**Background**

Children carry small dolls, clothes and accessories from room to room and in the car, usually in a bag where everything tangles. We want a toy suitcase: a hard case that a child packs, shuts and carries alone. It is for ages three and up and sells from a shelf with other toys.

**Goals**

- A box of 200 × 150 × 70 mm fits inside, and the case carries 2.5 kg.
- It opens out on the floor so that both halves serve as trays, and survives 5,000 openings.
- It stands on its back end, handle up, and also lies flat.
- A child opens each fastening with one finger, at 15 N or less. The case stays shut however it is held.
- The handle gives the fingers a space of at least 70 × 18 mm.
- The parts that a child grips or moves have a contrasting colour.
- The top has a smooth place for a 45 × 45 mm sticker.

**Constraints**

- Outside size at most 280 × 220 × 100 mm, ready for the shelf box.
- Empty mass at most 300 g.
- Toy safety to EN 71-1. Nothing may come off under its 90 N pull, in any direction.
- Used indoors and in cars, and wiped with a wet cloth.
- 100,000 a year.
- Works cost at most 1.60 euro a case, moulds paid separately.

We are a toy maker with an assembly hall, pad printing, ultrasonic welding, injection presses from 50 to 500 t, a small blow-moulding line and a tool room. Regular suppliers deliver wire and sheet-metal parts, screws, springs, sewn goods, thermoformed trays, labels and cartons.

## Design

**What the loads are**

The full case weighs 2.5 kg plus at most 0.3 kg, so carrying is about 27 N. The 90 N safety pull is over three times that and sizes the handle. The fastenings see most when the case is lifted lid-down: 25 N of toys lies on the lid and, if it slides to the front, nearly all hangs on two fastenings, about 12 N each. A jolt may triple that to 37 N.

**One box or two**

Two shells with knuckles and a pin need two large mouldings, a pin and a worker to join them. At 1.60 euro I would rather mould base and lid together, lying open, with a living hinge between them. The open body covers about 250 × 384 mm, or 960 cm². At 0.35 t/cm² that needs a press of about 340 t, which we have.

The hinge settles the material. A web 0.3 mm thick, folded through 180° over a 1.5 mm land, bends to a radius of 1.5/π = 0.48 mm, so its skin strains by at least 0.15/0.48 = 31%, and by more in the middle, where the round groove leaves it thinnest. ABS or polystyrene cracks there. Polypropylene draws and strengthens, provided that the melt crosses the web in one direction and the hinge is flexed while warm. The web is 154 mm long, between thick shoulders that keep the bend in it.

The case is 250 mm wide and 190 mm from front to back over the rims. With ribs, the base is 52.5 mm deep and the lid 37 mm. The lid is shallower than the base, so it opens to 185° before it rests on the floor.

**Stiff walls without thick ones**

A flat 1.5 mm wall drums and sags under 2.5 kg. I corrugate it: nineteen ribs at 10 mm pitch run from front to back, or to a foot, each a bead 1.5 mm high outside with a groove inside. That makes the section about 3.4 times as stiff in the direction of the ribs. A flat wall to match would be about 2.3 mm thick, with a third more plastic and over twice the cooling time, since cooling goes with thickness squared. Five of the lid's ribs stop short to leave the sticker's patch.

The fold line lies 2 mm behind each rim, so the case would stand on its hinge. Four skids, 2 mm thick and 3.2 mm proud, stand beyond the hinge's ends and hold the folded web about 0.7 mm off the floor. Only 4 mm separates the shells in the mould, and two skids face to face would need 6.4 mm. So the base's are 90 mm from the middle and the lid's 80 mm, and they pass each other. They run on to the level of the floors' outer faces, 35.5 mm from the rim on the lid and 51 mm on the base. Skids that ended about 20 mm from the lid's rim would let a heavy toy against the lid's floor, 34 mm out, tip the case.

**Rims that must meet**

The two shells may shrink unlike. If they differ by 0.4% across 250 mm, that is 1 mm, or 0.5 mm a side. The base's lip, 1.1 mm thick and 4 mm high, therefore enters the lid's band with 0.5 mm of play. Behind each clasp a fence on the lid stands inside the lip, so the front rims can't slide past each other. A key under each rail drops into a notch in the base and holds the lid sideways.

**A fastening that the load can't open**

A snap catch lets go in the direction in which the toys push. It would have to hold 37 N in a jolt and yet open at 15 N, so it loses. A clasp that slides along the rim moves across the load, and the finger only has to beat a detent.

Each clasp is a C channel on a T rail of the lid. Pushed 9 mm toward the handle, it slides over a block on the lid and a lug on the base, which lie one on the other, and ties them together. Locked, it covers the whole 6 mm lug; open, it clears it by 2 mm. Teeth on its lips ride over a ridge 0.35 mm high. I estimate the channel's spring at 31 N/mm a side and the lift, after some set from fitting, at 0.27 mm, so each tooth presses with 8.4 N. On a ramp of 0.35 in 1.8 mm with friction of 0.25, the finger needs 2 × 8.4 × (0.19 + 0.25), or between 7 and 8 N.

A barb 1 mm high ends the outward travel and keeps the clasp on. Fitting over it strains the roof by an estimated 2.7%, once, which polypropylene bears.

**A handle that folds**

A fixed grip with 18 mm for the fingers and 12 mm of its own stands 30 mm out. With 95 mm from the middle to the front rim and 98.2 mm to the skids, the case would measure 223 mm, too long for the shelf box. So the handle swings, and folds down against the front.

It hangs on the base alone, so carrying hardly loads the clasps. Its two 5 mm pins point inward into saddles in the pocket walls. At 90 N straight out each pin carries 45 N. Over 1.4 mm from the leg to the middle of the wall, that bends it with 45 × 1.4/12.3 = 5 MPa. A toe 1.2 mm long at each tip hooks behind the wall, so a sideways tug doesn't draw the pin out.

**Making it**

The body runs in one cavity. From one gate in the base, the melt would travel about 430 mm to the lid's far corner, some 285 wall thicknesses, with the thin web on the way; I allow 280. Two gates opened together would leave a weld line near the web. So each shell has a gate, and the lid's is a valve that opens only after the front from the base has passed it. The base's sprue is drilled off a pad that lies 0.5 mm below the ribs; the lid's valve shuts flush. Rails, lugs and saddles are open along the pull.

The handle is moulded in several cavities, parted through its pins and cored from the back so that the grip doesn't sink. The clasp runs in many cavities, with a slide that draws the channel out through its mouth. It is symmetric, so one shape serves both sides. Both are polypropylene in pink, against a teal body. Nothing is bought in but resin, colour, stickers and packing.

For assembly, the hinge is flexed as soon as the body leaves the mould. After cooling, the sprue is drilled off and the clasps are pushed onto their rails from the outer ends until they click. Then the handle's legs are pushed up their pockets and squeezed until both toes snap in.

**Check against the brief**

- Outside size: met, against 280 × 220 × 100 mm. 250 mm wide, about 199 mm from skids to folded handle, 89.5 mm high.
- Room: met. The floors are 83.5 mm apart. Where a centred 70 mm box ends, the rounded corners still leave about 225 × 160 mm for its 200 × 150 mm.
- Mass: met, at about 230 g of the 300 g allowed.
- Carrying 2.5 kg: to be tested; the pins see under 2 MPa hanging, and about 4 MPa when the case is lifted from flat.
- 90 N pull: missed, and the weakest point. Straight out, the handle has margin: the grip bends most, with about 45 × 42/145 = 13 MPa, and polypropylene yields at about 30 MPa. Pulled upward with the case held down, the legs lever on the rim 5.5 mm from the pins with the grip 32 mm away. Each leg then bends with at least 45 × 26.5/45 = 26.5 MPa before its hollow is counted. I expect legs, pins and rim to take a set, but the toes to stay hooked. Each rail's barbs bear on an estimated 2.9 mm², so 90/2.9 = 31 MPa, close to the limit. Before release the legs, pins and rim must be made strong enough to stay below yield. Thicker legs eat into the rim above their pockets unless the pivot goes deeper, so leg, pivot, pocket and the folded handle's place have to be worked out together. The barbs need about twice the area, for 90/5.8 = 16 MPa. That takes a deeper rail and clasp, not higher barbs, which the clasp's slot clears by only 0.3 mm a side; the strain of fitting, the finger force and the clasp's spread must then be estimated again. A sideways pull on the handle and a clasp pulled straight off its rail have yet to be worked out too.
- Finger force: to be tested; estimate 7 to 8 N.
- Staying shut: to be tested. At 12 N a clasp spreads by about 0.4 mm a side, and in a 37 N jolt by 1.2 mm. With the clasp's play the rims then part by about 3 mm, and the lip is 4 mm deep. How well the clasp still grips its rail at that spread must be calculated first.
- Opening flat: met, 185°. 5,000 openings: to be tested.
- Lying flat: met, on ribs and feet that stand equally proud of the floor. Standing: met, with a lean of 0.5° from the skids' draft. Short of their rounded ends, the skids bear up to 33.5 mm from the rim on the lid and 49 mm on the base. If all 2.5 kg lay at the lid's floor, 34 mm out, the case's own 0.23 kg would keep the common centre within 2.5 × 34/2.73 = 31 mm. At the base's floor, 49.5 mm out, it would be about 46 mm. The lean adds about 1 mm. Before release the case must stand with 2.5 kg against each floor in turn.
- Finger space: met, 84 × 20 mm with the handle raised, against 70 × 18 mm.
- Sticker: met, about 54 × 55 mm between ribs and foot, for one of 45 × 45 mm.
- Contrasting colour: met.
- Wet cloth: met; there is no metal to rust.
- In cars: not shown. Polypropylene softens and creeps in summer heat, so the clasps' spring and hold must be worked out for a hot car, and a grade chosen that stays tough in frost. Then both need a test.
- EN 71-1 as a whole: missed as long as the 90 N pull is; the rest is to be tested.
- Cost: not costed. The one-piece body, the single clasp shape and the lack of screws, pins and springs serve it. Resin, press time, assembly, stickers and packing must be added up against the 1.60 euro before release.
- 100,000 a year: met. Even at a minute a shot, the body's one cavity needs only 1,667 hours.

The model doesn't yet have the changes that I ask for before release: it still has the weaker legs, pins and rim, and the smaller barbs with the shallower rail and clasp.

I accept some trade-offs. The base's rim band and the pads behind the rails are 2.8 mm thick against 1.5 mm walls, and may sink. The skids and parts of the handle pockets have only 0.5° of draft. The timing of the lid's valve must be found by short shots. The child must also slide the clasps outward before shutting the lid.

design.py (build123d, millimetres) builds the pieces and their assembly, and ends with product, the parts list, where each made piece names the folder of its shop programs. Its other words: bodies: what moves as one, the first standing still; joins: how the copies of a body hold; joints: a tree, each at 0 in the pose drawn; after: joints that move first; holds_by: the pair that keeps a setting, or hand, or load; flexible: thin and springy; stops: copies that meet at the end of a range; order: each copy with the way it comes from, and how far; show: about six seconds of the product at work; bends: pressed aside as the other moves; limbs: a latch, tab or flap that bends as part of its piece; carries: the load of its use; yearly: how many are made in a year; spec: the ratings, loads, sizes and flows of such a product.

FILE: design.py
"""Toy carry case: two ribbed shells on a living hinge, a bail handle and two slide clasps."""

import functools
import math

from build123d import *


# Shells. Each is built with its rim on z = 0, its depth along +z and its front toward -y.
WIDTH, LENGTH = 250, 190
FRONT = -LENGTH / 2
CORNER_R, SIDE_R = 30, 1200  # the short sides are slightly crowned
TUB_CORNER_R, FLOOR_R = 26, 22
BASE_DEPTH, LID_DEPTH = 51, 35.5
INSET, LID_SETBACK = 3, 2.5  # the wall behind the face of the rim band; the lid's front wall lies further in
WALL = 1.5
WALL_DRAFT, DRAFT = 3, 1
PLAY, ROOT_R = 0.2, 0.4  # running clearance, and the small radius in the main inside corners

# Rims
BASE_BAND, LID_BAND, STEP_R = 7, 6, 1
RIM, LIP, LIP_HEIGHT = 1.2, 1.1, 4
RIM_PLAY = 0.5  # on each side of the lip, for shells that shrink unlike
LIP_INSIDE = RIM + RIM_PLAY + LIP
LIP_GAP = (34.5, 45)  # over each handle pin

# Ribs and feet
RIB_PITCH, RIBS_A_SIDE, RIB_HEIGHT = 10, 9, 1.5
FOOT_X, FOOT_WIDTH, FOOT_R, FOOT_EDGE_R = 60, 30.5, 5.5, 4
BASE_FOOT_Y, LID_FOOT_Y = 54, 61.5
RIB_TO_FOOT = {-1: 4, 0: 6, 1: 4}  # the three ribs that end before a foot
LABEL_RIBS, LABEL_Y = range(-7, -2), (6.5, 64)
# On end, the case stands on four skids beside the hinge. They are staggered, and pass each other when it lies open.
BASE_SKID_X, LID_SKID_X = 9 * RIB_PITCH, 8 * RIB_PITCH
SKID, SKID_OUT, SKID_NOSE, SKID_R = 2, 3.2, 4, 2  # thickness, height over the band, length of the slope at the rim, and radius at the far end
BASE_GATE, LID_GATE = (RIB_PITCH / 2, -40), (RIB_PITCH / 2, 10)
GATE_PAD, GATE_PAD_HEIGHT, GATE_SPOT, DRILL_POINT = 7, 1, 4.5, 118  # lower than the ribs; the base's sprue is drilled off, the lid's valve shuts flush

# Living hinge
HINGE_LENGTH, HINGE_GAP = 154, 2  # the gap leaves steel between each skid and the other shell
WEB, LAND, RELIEF = 0.3, 1.5, 0.15
OPEN, WIDE_OPEN = 132, 185

# Latches. x runs outward from the middle, and "out" from the face of the band.
LUG_X, LUG_OUT, LUG_HEIGHT = (54, 60), 3.5, 4.7
LEAD_IN = 0.5
NOTCH_LENGTH, NOTCH_DEPTH = 7.5, 3.5
RAIL_X, RAIL_HALF, RAIL_NOSE = (LUG_X[1] + 0.3, 84.5), 4.5, 2
RAIL_OUT = (2.4, 4)  # back and front of the rail's head, its back
TRACK, DETENT, BARB = 1.8, 2.15, 2.8  # half heights of the rail's neck
RAMP, RIDGE_FALL, BARB_FALL, KEY_LENGTH = 1.8, 0.2, 0.3, 6.5
CLASP_LENGTH, CLASP_HALF, CLASP_OUT, CLASP_EDGE_R = 33, 6.2, 5.6, 1.2
CLASP_BACK, CLASP_BEVEL = 0.3, 0.7  # its gap to the band, and the bevel that leads it past the base's rim
CHANNEL_LENGTH, CHANNEL_PLAY, CHANNEL_DRAFT = CLASP_LENGTH - WALL, 0.15, 0.5
SLOT_HALF, TOOTH_X = 3.1, (8, 9.5, 12)  # the slot between the clasp's lips, and their teeth
DISH, DISH_DEPTH = (25, 8.5), 0.4  # a hollow for the fingertip, which also softens the clasp's spring
PAD_X, PAD_HEIGHT = (5 * RIB_PITCH, 9 * RIB_PITCH), 1.3  # thickens the lid's shoulder behind each rail
TRAVEL = 9
LOCKED_X = RAIL_X[1] - CHANNEL_LENGTH

# Handle
APRON_DEPTH, APRON_R = 12.5, 2.5
PIVOT_Y, PIVOT_Z = FRONT + 5.5, 7
LEG_X, LEG_FLARE = (43.3, 48.8), (-1, 2)  # inner and outer face, at the pin and toward the grip
REACH, GRIP, THICK = 38, 12, 7
BEND_R, EDGE_R = (6, 16), (2.5, 0.8)  # inside and outside; front and back
HANDLE_WALLS = (2, 3.4)  # beside the hollow, at the pin and in the grip
PIN_D, PIN_LENGTH, TOE = 5, 4, 1.2  # a toe at each pin's tip hooks behind the wall that bears it
LIFT = 0.4  # the legs end so much short, so that the toes can be snapped over their seats
LEG_PLAY, POCKET_RAMP = 0.3, 5  # the pocket's inner wall slopes, and spreads the legs as they are pushed up
POCKET_X = (LEG_X[0] - LEG_PLAY, LEG_X[1] + PIN_LENGTH)  # wider than the leg below the band, so that it can spring out
CHEEK_X, CHEEK = 49.5, 1.4  # the band closes in on the leg, and backs it when it is raised
POCKET_R, SEAT_R, PIN_TIP = THICK / 2 + LEG_PLAY, PIN_D / 2 + PLAY, LEG_X[0] - PIN_LENGTH
HANG, RISE = 77.5, 3  # below level the grip rests on the ribs; above it the legs meet the rim

RIM_Z = BASE_DEPTH + RIB_HEIGHT
HINGE = Axis((0, LENGTH / 2 + HINGE_GAP, RIM_Z), (1, 0, 0))
PIVOT = Vector(0, PIVOT_Y, RIM_Z - PIVOT_Z)
BODY_TILT = (180 - OPEN) / 2
BODY_PLACE = Location(HINGE.position, (BODY_TILT, 0, 0))


def shell_places(opening):
    """Base and lid in the body's frame: its origin is on the hinge, and y = 0 halves the angle between the shells."""
    to_hinge = Pos(Y=-HINGE.position.Y)
    return Rot(X=opening / 2 - 90) * Rot(Y=180) * to_hinge, Rot(X=-opening / 2 - 90) * to_hinge


def drafted(outline, z0, z1, angle=DRAFT):
    """The outline, standing from z0 to z1 and narrowing on the way; a negative angle widens it."""
    way = Vector(0, 0, z1 - z0).normalized()
    with BuildPart() as prism:
        extrude(Pos(Z=z0) * outline, abs(z1 - z0), dir=way)
        draft(prism.faces().sort_by(Axis.Z)[1:-1], Plane((0, 0, z0), z_dir=way), angle)
    return prism.part


def block(x, y, z, radius=0, angle=DRAFT):
    """A drafted block between two values each of x, y and z."""
    with BuildSketch() as outline:
        with Locations((sum(x) / 2, sum(y) / 2)):
            Rectangle(abs(x[1] - x[0]), abs(y[1] - y[0]))
        if radius:
            fillet(outline.vertices(), radius)
    return drafted(outline.sketch, *z, angle)


def pair(shape):
    """A feature and its mirror image on the other side of the case."""
    return [shape, shape.mirror(Plane.YZ)]


def plan(inset, radius=None, setback=0):
    """The case's outline, drawn in by inset, and at the front by setback more."""
    with BuildSketch() as outline:
        with Locations((0, setback / 2)):
            Rectangle(2 * WIDTH, LENGTH - 2 * inset - setback)
        for side in (-1, 1):
            with Locations(Location((side * (SIDE_R - WIDTH / 2), 0), 90)):
                Circle(SIDE_R - inset, mode=Mode.INTERSECT)
        fillet(outline.vertices(), radius or CORNER_R - inset)
    return outline.sketch


def foot_sides(skin):
    return FOOT_X - FOOT_WIDTH / 2 + skin, FOOT_X + FOOT_WIDTH / 2 - skin


@functools.cache
def rib(depth, setback, radius, end, side):
    """A bead down the front (-1) or back (1) wall and along the floor, to a round tip at y = end or else right across."""
    floor, lean = depth - WALL, math.tan(math.radians(WALL_DRAFT))
    back = [(LENGTH / 2 - INSET - WALL - z * lean, z) for z in (2 * WALL, floor)]
    front = [(setback - y, z) for y, z in back]
    points = (front if side < 0 else back) + (back[::-1] if end is None else [(end + side * RIB_HEIGHT, floor)])
    with BuildPart() as bead:
        with BuildLine(Plane.YZ) as path:
            FilletPolyline(points, radius=FLOOR_R - WALL)
        with BuildSketch(Plane((0, *points[0]), x_dir=(0, -side, -lean), z_dir=(0, -side * lean, 1))):
            Circle(radius)
        sweep(path=path.line)
        if end is not None:
            with Locations(Plane((0, *points[-1]), x_dir=(0, 0, -1), z_dir=(0, -side, 0))):
                Sphere(radius, arc_size1=0, align=None)
    return bead.part


def rib_runs(foot_y, label):
    """Each run of rib as (number from the middle, y of its tip, the wall that it starts on)."""
    for n in range(-RIBS_A_SIDE, RIBS_A_SIDE + 1):
        gap = RIB_TO_FOOT.get(abs(n) - FOOT_X // RIB_PITCH)
        if n in label:
            yield n, LABEL_Y[0], -1
            if gap is None:
                yield n, LABEL_Y[1], 1
        else:
            yield n, None if gap is None else foot_y - gap, -1


def tray(band, skin, depth, foot_y, setback=0, label=()):
    """A shell's outside (skin = 0) or its room (skin = WALL): rim band, tub, two feet and the ribs."""
    with BuildPart() as foot:
        back = LENGTH / 2 - LIP_INSIDE + WALL
        add(block(foot_sides(skin), (foot_y + skin, back - skin), (0, depth + RIB_HEIGHT - skin), FOOT_R - skin))
        fillet(foot.edges().group_by(Axis.Z)[-1], FOOT_EDGE_R - skin)
    with BuildPart() as form:
        add(drafted(plan(INSET + skin, TUB_CORNER_R - skin, setback), 0, depth - skin, WALL_DRAFT))
        fillet(form.edges().group_by(Axis.Z)[-1], FLOOR_R - skin)
        add(band)
        step = form.faces().filter_by(Plane.XY).sort_by(Axis.Z)[1]
        proud, root = (step.inner_wires()[0], step.outer_wire())[::1 if skin else -1]
        fillet(proud.edges(), STEP_R)
        fillet(root.edges(), ROOT_R)
        add(pair(foot.part))
        add([Pos(X=n * RIB_PITCH) * rib(depth, setback, RIB_HEIGHT + WALL - skin, end, side) for n, end, side in rib_runs(foot_y, label)])
    return form.part


def skid_nose(x):
    """The wedge that is taken off a skid at the rim."""
    with BuildPart() as nose:
        add(block((x - SKID / 2, x + SKID / 2), (LENGTH / 2, LENGTH / 2 + SKID_OUT), (SKID_NOSE, 0), angle=-WALL_DRAFT))
        split(bisect_by=Plane((0, LENGTH / 2, 0), z_dir=(0, SKID_NOSE, -SKID_OUT)))
    return nose.part


def skid(x, depth):
    """A fin on a rib of the back wall, which stands proud of the folded hinge."""
    with BuildPart() as fin:
        add(block((x - SKID / 2, x + SKID / 2), (LENGTH / 2 - FLOOR_R, LENGTH / 2 + SKID_OUT), (0, depth), angle=DRAFT / 2))
        fillet(fin.edges().group_by(Axis.Z)[-1].sort_by(Axis.Y)[-1], SKID_R)
        fillet(fin.edges().filter_by(GeomType.ELLIPSE), ROOT_R)
        add(skid_nose(x), mode=Mode.SUBTRACT)
    return fin.part


def gate_pad(at, depth):
    """A low pad between two ribs."""
    with BuildPart() as pad:
        with BuildSketch(Plane((*at, depth))):
            Circle(GATE_PAD / 2)
        extrude(amount=GATE_PAD_HEIGHT, taper=WALL_DRAFT)
    return pad.part


def gate_spot(at, depth):
    """The hollow that the drill's point leaves in the base's pad."""
    point = GATE_SPOT / 2 / math.tan(math.radians(DRILL_POINT / 2))
    with BuildPart() as spot:
        with Locations((*at, depth + GATE_PAD_HEIGHT - point / 2)):
            Cone(0, GATE_SPOT / 2, point)
    return spot.part


def hinge_half():
    """A shell's shoulder and its half of the web, out to the fold line: a flat relief inside, a round groove outside."""
    root = -HINGE_GAP - RIM / 2
    with BuildPart() as half:
        with BuildSketch(Plane.YZ):
            with Locations((HINGE.position.Y, 0)):
                Polygon((root, 0), (-LAND / 2 - RELIEF, 0), (-LAND / 2, RELIEF), (0, RELIEF), (0, WALL), (root, WALL), align=None)
            with Locations((HINGE.position.Y, RELIEF + WEB + LAND)):
                SlotOverall(2 * LAND, LAND, rotation=90, mode=Mode.SUBTRACT)
        extrude(amount=HINGE_LENGTH / 2, both=True)
    return half.part


def lip():
    """The base's upright lip, broken at the feet and over the handle pins."""
    with BuildPart() as ring:
        add(drafted(plan(RIM + RIM_PLAY), 0, -LIP_HEIGHT))
        add(drafted(plan(LIP_INSIDE), 0, -LIP_HEIGHT, -DRAFT), mode=Mode.SUBTRACT)
        for x, y in ((LIP_GAP, FRONT), (foot_sides(WALL), -FRONT)):
            add(pair(block(x, (y - 2 * INSET, y + 2 * INSET), (0, -LIP_HEIGHT), angle=-WALL_DRAFT)), mode=Mode.SUBTRACT)
        fillet(ring.edges().group_by(Axis.Z)[0].filter_by(Axis.Y), WALL)
        fillet(ring.edges().group_by(Axis.Z)[0].filter_by(lambda edge: edge.length > LIP), LIP / 3)
    return ring.part


def channel(skin):
    """A pocket (skin = 0) or the wall round it (skin = WALL): upright, with a round top about the handle's axis."""
    radius = POCKET_R + skin
    ramp = Plane((POCKET_X[0], 0, PIVOT_Z - POCKET_R), z_dir=Vector(1, 0, 0).rotate(Axis.Y, -POCKET_RAMP))
    with BuildPart() as form:
        add(block((LIP_GAP[0], POCKET_X[1] + skin), (FRONT - 1, PIVOT_Y + radius), (PIVOT_Z - radius, BASE_DEPTH), angle=-DRAFT / 2))
        fillet(form.edges().group_by(Axis.Z)[0].sort_by(Axis.Y)[-1], radius)
        split(bisect_by=ramp.offset(-skin))
    return form.part


def handle_pocket():
    """Room for a leg, which is only as wide as the leg where it comes through the band."""
    with BuildPart() as pocket:
        add(channel(0))
        add(block((CHEEK_X, LUG_X[1]), (FRONT - 2, FRONT + CHEEK), (0, BASE_BAND + 1)), mode=Mode.SUBTRACT)
    return pocket.part


def pin_seat():
    """A saddle in the pocket's inner wall, open toward the gap in the lip."""
    with BuildPart() as seat:
        add(block((PIN_TIP, POCKET_X[0]), (PIVOT_Y - SEAT_R, PIVOT_Y + SEAT_R), (PIVOT_Z + SEAT_R, 0), angle=-DRAFT))
        fillet(seat.edges().group_by(Axis.Z)[-1].filter_by(Axis.X), PIN_D / 2)
    return seat.part


def key_notch():
    return block((LUG_X[1], LUG_X[1] + NOTCH_LENGTH), (FRONT - 1, FRONT + WALL), (0, NOTCH_DEPTH))


def lug(end):
    """The base's catch lug, or the lid's block that lands on it. The lug's bevel leads the clasp on."""
    with BuildPart() as catch:
        add(block((LUG_X[0], end), (FRONT - LUG_OUT, FRONT + RIM / 2), (0, LUG_HEIGHT)))
        chamfer(catch.edges().group_by(Axis.Z)[-1].sort_by(Axis.X)[-1], LEAD_IN)
        add(block((LUG_X[0] + WALL, end - WALL), (FRONT - LUG_OUT + WALL, FRONT - PLAY), (LUG_HEIGHT, WALL)), mode=Mode.SUBTRACT)  # cored
    return catch.part


def rail():
    """A T rail centred on the rim's plane. Its neck has a ridge between the clasp's two places, and a barb that ends its travel."""
    locked, opened, end = LOCKED_X + TOOTH_X[2], LOCKED_X + TRAVEL + TOOTH_X[2], RAIL_X[1] - SLOT_HALF
    tooth = TOOTH_X[2] - TOOTH_X[1]
    edge = [(locked, TRACK), (locked + RAMP, DETENT), (opened - tooth - RAMP, DETENT), (opened - tooth, TRACK),
            (opened, TRACK), (opened, BARB), (opened + tooth, BARB), (end, TRACK), (end, 0)]
    neck = Plane.XZ.offset(CLASP_BACK - FRONT)
    with BuildPart() as tee:
        add(block(RAIL_X, [FRONT - out for out in RAIL_OUT], (0, RAIL_HALF)))
        fillet(tee.edges().group_by(Axis.Z)[-1].sort_by(Axis.X)[-1], RAIL_HALF - 0.1)
        fillet(tee.faces().sort_by(Axis.Y)[0].edges().sort_by(Axis.Z)[-1], ROOT_R)
        with BuildSketch(neck):
            Polygon((RAIL_X[0], 0), (RAIL_X[0], TRACK), *edge, align=None)
        extrude(amount=RAIL_OUT[0], dir=(0, -1, 0))
        for start, stop, top, fall in ((locked, opened - tooth, DETENT, RIDGE_FALL), (opened, end, BARB, BARB_FALL)):
            with BuildSketch(Plane.YZ.offset(start)):  # ridge and barb are highest by the band, where the clasp springs most easily
                Polygon((FRONT - CLASP_BACK, top), (FRONT - RAIL_OUT[0], top), (FRONT - RAIL_OUT[0], top - fall), align=None)
            extrude(amount=stop - start, dir=(1, 0, 0), mode=Mode.SUBTRACT)
        mirror(about=Plane.XY)
        with BuildSketch(neck):  # the root, on the lid's side only
            Polygon((RAIL_X[0], 0), (RAIL_X[0], TRACK), *edge, align=None)
        extrude(amount=RIM, dir=(0, 1, 0))
        with BuildSketch(neck):  # a key that drops into the base's notch
            with Locations((RAIL_X[0], -TRACK)):
                Rectangle(KEY_LENGTH, TRACK, align=Align.MIN)
        extrude(amount=RIM, dir=(0, 1, 0))
        with BuildSketch(neck):  # the nose leads the rail past the base's lug
            with Locations((RAIL_X[0], -RAIL_HALF)):
                Polygon((0, 0), (RAIL_NOSE, 0), (0, RAIL_HALF - LEAD_IN), align=None)
        extrude(amount=RAIL_OUT[1], both=True, mode=Mode.SUBTRACT)
        add(lug(RAIL_X[0] + LEAD_IN))
    return tee.part


def base_shell():
    behind, floor = FRONT + 3 * INSET, APRON_DEPTH - WALL
    with BuildPart() as room:
        add(tray(drafted(plan(LIP_INSIDE), 0, BASE_BAND - WALL), WALL, BASE_DEPTH, BASE_FOOT_Y))
        add(block((-POCKET_X[0], POCKET_X[0]), (FRONT + LIP_INSIDE, behind), (0, floor)))
        # Room for the toes is open to the core, so the pins' tips lie bare in the lip's gaps
        add(pair(block((PIN_TIP - 1, POCKET_X[0] - 1), (FRONT + CHEEK, behind), (0, floor))))
        add(pair(channel(WALL)), mode=Mode.SUBTRACT)
    with BuildPart() as apron:
        add(block((-LEG_X[0], LEG_X[0]), (FRONT, behind), (0, APRON_DEPTH)))
        fillet(apron.edges().group_by(Axis.Z)[-1].filter_by(Axis.Y), APRON_R)
    with BuildPart() as base:
        add(tray(drafted(plan(0), 0, BASE_BAND), 0, BASE_DEPTH, BASE_FOOT_Y))
        add([apron.part, gate_pad(BASE_GATE, BASE_DEPTH), *pair(skid(BASE_SKID_X, BASE_DEPTH))])
        add([room.part, gate_spot(BASE_GATE, BASE_DEPTH)], mode=Mode.SUBTRACT)
        add([*pair(handle_pocket()), *pair(pin_seat()), *pair(key_notch())], mode=Mode.SUBTRACT)
        add([lip(), hinge_half(), *pair(lug(LUG_X[1]))])
    return base.part


def lid_shell():
    sizes = (LID_DEPTH, LID_FOOT_Y, LID_SETBACK, LABEL_RIBS)
    fence_y = FRONT + LIP_INSIDE + RIM_PLAY
    with BuildPart() as fence:  # it stands just inside the base's lip
        add(block((LUG_X[0], RAIL_X[1]), (fence_y, fence_y + LIP), (LID_BAND - WALL, 0)))
        fillet(fence.edges().group_by(Axis.Z)[0].filter_by(Axis.X), LIP / 3)
    with BuildPart() as lid:
        add(tray(drafted(plan(0), 0, LID_BAND), 0, *sizes))
        add(pair(block(PAD_X, (FRONT + 2 * PLAY, FRONT + 3 * INSET), (LID_BAND - WALL, LID_BAND + PAD_HEIGHT))))
        add([gate_pad(LID_GATE, LID_DEPTH), *pair(skid(LID_SKID_X, LID_DEPTH))])
        add(tray(drafted(plan(RIM), 0, LID_BAND - WALL), WALL, *sizes), mode=Mode.SUBTRACT)
        add([hinge_half(), *pair(rail()), *pair(fence.part)])
    return lid.part


def make_body(opening=OPEN):
    """Base, web and lid in one piece. It is moulded flat, at an opening of 180, and then folded."""
    base_place, lid_place = shell_places(opening)
    with BuildPart() as body:
        add([base_place * base_shell(), lid_place * lid_shell()])
        if opening < 180:
            with BuildSketch(Plane.XZ.rotated((opening / 2 - 90, 0, 0))):
                with Locations((0, -RELIEF - WEB / 2)):
                    Rectangle(HINGE_LENGTH, WEB)
            revolve(axis=Axis.X, revolution_arc=180 - opening)
    return body.part


def clasp_channel():
    """The room for the rail's head, widening toward the mouth."""
    with BuildPart() as room:
        with BuildSketch(Plane.YZ):
            with Locations((0, sum(RAIL_OUT) / 2)):
                Rectangle(2 * (RAIL_HALF + CHANNEL_PLAY), RAIL_OUT[1] - RAIL_OUT[0] + 2 * CHANNEL_PLAY)
        extrude(amount=CHANNEL_LENGTH)
        draft(room.faces().sort_by(Axis.X)[1:-1], Plane.YZ.offset(CHANNEL_LENGTH), CHANNEL_DRAFT)
        fillet(room.edges().group_by(Axis.X)[-1].filter_by(Axis.Z), RAIL_HALF - PLAY)
        fillet(room.faces().sort_by(Axis.Z)[-1].edges().sort_by(Axis.X)[1:], ROOT_R)
    return room.part


def clasp_back():
    """The clasp's open back: room for the lugs at the mouth, then a slot between two lips, each with a tooth."""
    mouth, end = LUG_HEIGHT + 2 * CHANNEL_PLAY, CLASP_LENGTH - CLASP_HALF
    with BuildPart() as back:
        with BuildSketch():
            Polygon((0, 0), (end, 0), (end, SLOT_HALF), (TOOTH_X[2], SLOT_HALF), (TOOTH_X[2], TRACK), (TOOTH_X[1], TRACK),
                    (TOOTH_X[0], SLOT_HALF), (TOOTH_X[0], mouth), (0, mouth), align=None)
            mirror(about=Plane.XZ)
            with Locations((end, 0)):
                Circle(SLOT_HALF)
        extrude(amount=RAIL_OUT[0])
    return back.part

def make_clasp():
    """A springy C channel with its mouth at x = 0 and a closed round end; z = 0 is the face of the band."""
    with BuildPart() as clasp:
        with BuildSketch(Plane.XY.offset(CLASP_BACK)):
            with Locations((CLASP_LENGTH - CLASP_HALF, 0)):
                Circle(CLASP_HALF)
                Rectangle(CLASP_LENGTH - CLASP_HALF, 2 * CLASP_HALF, align=(Align.MAX, Align.CENTER))
        extrude(amount=CLASP_OUT - CLASP_BACK, taper=DRAFT)
        fillet(clasp.edges().group_by(Axis.Z)[-1].sort_by(Axis.X)[1:], CLASP_EDGE_R)
        chamfer(clasp.edges().group_by(Axis.Z)[0].sort_by(Axis.X)[1:], CLASP_BEVEL)
        with BuildSketch(Plane((CLASP_LENGTH / 2, 0, CLASP_OUT))):
            SlotOverall(*DISH)
        extrude(amount=-DISH_DEPTH, taper=30, mode=Mode.SUBTRACT)
        add([clasp_channel(), clasp_back()], mode=Mode.SUBTRACT)
    return clasp.part


def bail(at_pin=0, inset=0, start=-LIFT):
    """The handle's U with its legs ending at y = start, drawn in by at_pin there and by inset in the grip."""
    inner, outer = LEG_X[0] + at_pin, LEG_X[1] - at_pin
    bends = (LEG_X[0] + LEG_FLARE[0] + inset, GRIP - REACH - inset), (LEG_X[1] + LEG_FLARE[1] - inset, inset - REACH)
    with BuildSketch() as u:
        Polygon((0, bends[1][1]), bends[1], (outer, start), (inner, start), bends[0], (0, bends[0][1]), align=None)
        for corner, radius in zip(bends, (BEND_R[0] + inset, BEND_R[1] - inset)):
            fillet(u.vertices().sort_by_distance((*corner, 0))[0], radius)
        mirror(about=Plane.YZ)
    return u.sketch

def bail_half(radius):
    """The U on one side of the parting, with draft and round edges."""
    with BuildPart() as half:
        extrude(bail(), THICK / 2, dir=(0, 0, 1))
        draft(half.faces().sort_by(Axis.Z)[1:-1].filter_by_position(Axis.Y, -REACH - 1, -1), Plane.XY, DRAFT)
        fillet(half.edges().group_by(Axis.Z)[-1].filter_by_position(Axis.Y, -REACH, -1), radius)
    return half.part


def make_handle():
    """A bail about the x axis, parted at z = 0 and cored out from the back up to the parting."""
    with BuildPart() as pin:
        with BuildSketch(Plane.YZ.offset(PIN_TIP)):
            Circle(PIN_D / 2)
        extrude(amount=PIN_LENGTH + EDGE_R[0])
        with BuildSketch(Plane.YZ.offset(PIN_TIP)):  # the toe points the way that the handle pulls
            with Locations((-TOE / 2, 0)):
                SlotCenterToCenter(TOE, PIN_D)
        extrude(amount=TOE)
        chamfer(pin.faces().sort_by(Axis.X)[0].edges(), LEAD_IN)
    with BuildPart() as hollow:
        add(drafted(bail(*HANDLE_WALLS, start=-1), -THICK / 2, 0))
        fillet(hollow.edges().group_by(Axis.Z)[-1], ROOT_R)
    with BuildPart() as handle:
        add(bail_half(EDGE_R[0]))
        revolve(handle.faces().group_by(Axis.Y)[-1], Axis((0, -LIFT, 0), (-1, 0, 0)), 180)
        add([bail_half(EDGE_R[1]).mirror(Plane.XY), *pair(pin.part)])
        add(hollow.part, mode=Mode.SUBTRACT)
    return handle.part


ON_RAIL = BODY_PLACE * shell_places(OPEN)[1] * Location((0, FRONT, 0), (90, 0, 0))
CLASP_PLACES = [ON_RAIL * Rot(Z=turn) * Pos(X=LOCKED_X + TRAVEL) for turn in (180, 0)]

if __name__ == "__main__":
    clasp = make_clasp()
    assembly = Compound(children=[
        BODY_PLACE * make_body(),  # Body-1
        Location(PIVOT, (HANG, 0, 0)) * make_handle(),  # Handle-1
        CLASP_PLACES[0] * clasp,  # Clasp-1
        CLASP_PLACES[1] * clasp,  # Clasp-2
    ])

product = {
    "name": "Toy carry case",
    "yearly": 100000,
    "pieces": {
        "Body": {"folder": "body", "material": "PP", "finish": "#45c4ab plastic"},
        "Handle": {"folder": "handle", "material": "PP", "finish": "#ec7f9b plastic"},
        "Clasp": {"folder": "clasp", "material": "PP", "finish": "#ec7f9b plastic", "flexible": True},
    },
    "bodies": {"case": ["Body-1"], "handle": ["Handle-1"], "left clasp": ["Clasp-1"], "right clasp": ["Clasp-2"]},
    "limbs": [{"name": "lid", "of": "Body-1", "box": [[-WIDTH, 0, -LENGTH], [WIDTH, 2 * LENGTH, LENGTH]],
               "at": HINGE.position, "axis": [1, 0, 0], "range": [OPEN - WIDE_OPEN, OPEN]}],
    "joints": [
        {"name": "swing", "type": "hinge", "on": "case", "moves": "handle", "at": PIVOT, "axis": [-1, 0, 0],
         "range": [0, HANG + RISE], "holds_by": "hand"},
        *[{"name": f"{side} lock", "type": "slide", "on": "lid", "moves": f"{side} clasp", "axis": [way, 0, 0],
           "at": (place * Pos(CLASP_LENGTH / 2, 0, sum(RAIL_OUT) / 2)).position,
           "range": [0, TRAVEL], "after": {"lid": OPEN}, "holds_by": [copy, "lid"]}
          for side, copy, way, place in zip(("left", "right"), ("Clasp-1", "Clasp-2"), (1, -1), CLASP_PLACES)],
    ],
    "stops": [{"joint": "swing", "at": at, "between": ["Handle-1", "Body-1"]} for at in (0, HANG + RISE)],
    "joins": [["Handle-1", "Body-1", "snap"]],
    "bends": [["Clasp-1", "lid"], ["Clasp-2", "lid"]],
    "order": [
        {"put": ["Body-1"]},
        {"put": ["Clasp-1"], "from": [-1, 0, 0], "travel": CLASP_LENGTH},
        {"put": ["Clasp-2"], "from": [1, 0, 0], "travel": CLASP_LENGTH},
        {"put": ["Handle-1"], "path": [[0, 0, -10], [0, -30, 0]]},
    ],
    "show": [
        {"move": {"lid": OPEN}, "seconds": 1.5},
        {"move": {"left lock": TRAVEL, "right lock": TRAVEL}, "seconds": 0.7},
        {"move": {"swing": HANG}, "seconds": 0.8},
        {"move": {"swing": 0}, "seconds": 0.8},
        {"move": {"left lock": 0, "right lock": 0}, "seconds": 0.7},
        {"move": {"lid": 0}, "seconds": 1.5},
    ],
    "carries": [{"on": ["Body-1"], "newtons": 30}],
    # The handle is pulled along its legs as they hang, and, as in carrying, straight out at its pins
    "spec": {"size": [WIDTH, None, None], "grams": 230,
             "loads": [{"on": "Handle-1", "newtons": 90, "way": Vector(0, -1, 0).rotate(Axis.X, HANG),
                        "at": PIVOT + Vector(0, GRIP / 2 - REACH, 0).rotate(Axis.X, HANG)},
                       {"on": "Handle-1", "newtons": 90, "way": [0, -1, 0], "at": PIVOT}]},
}
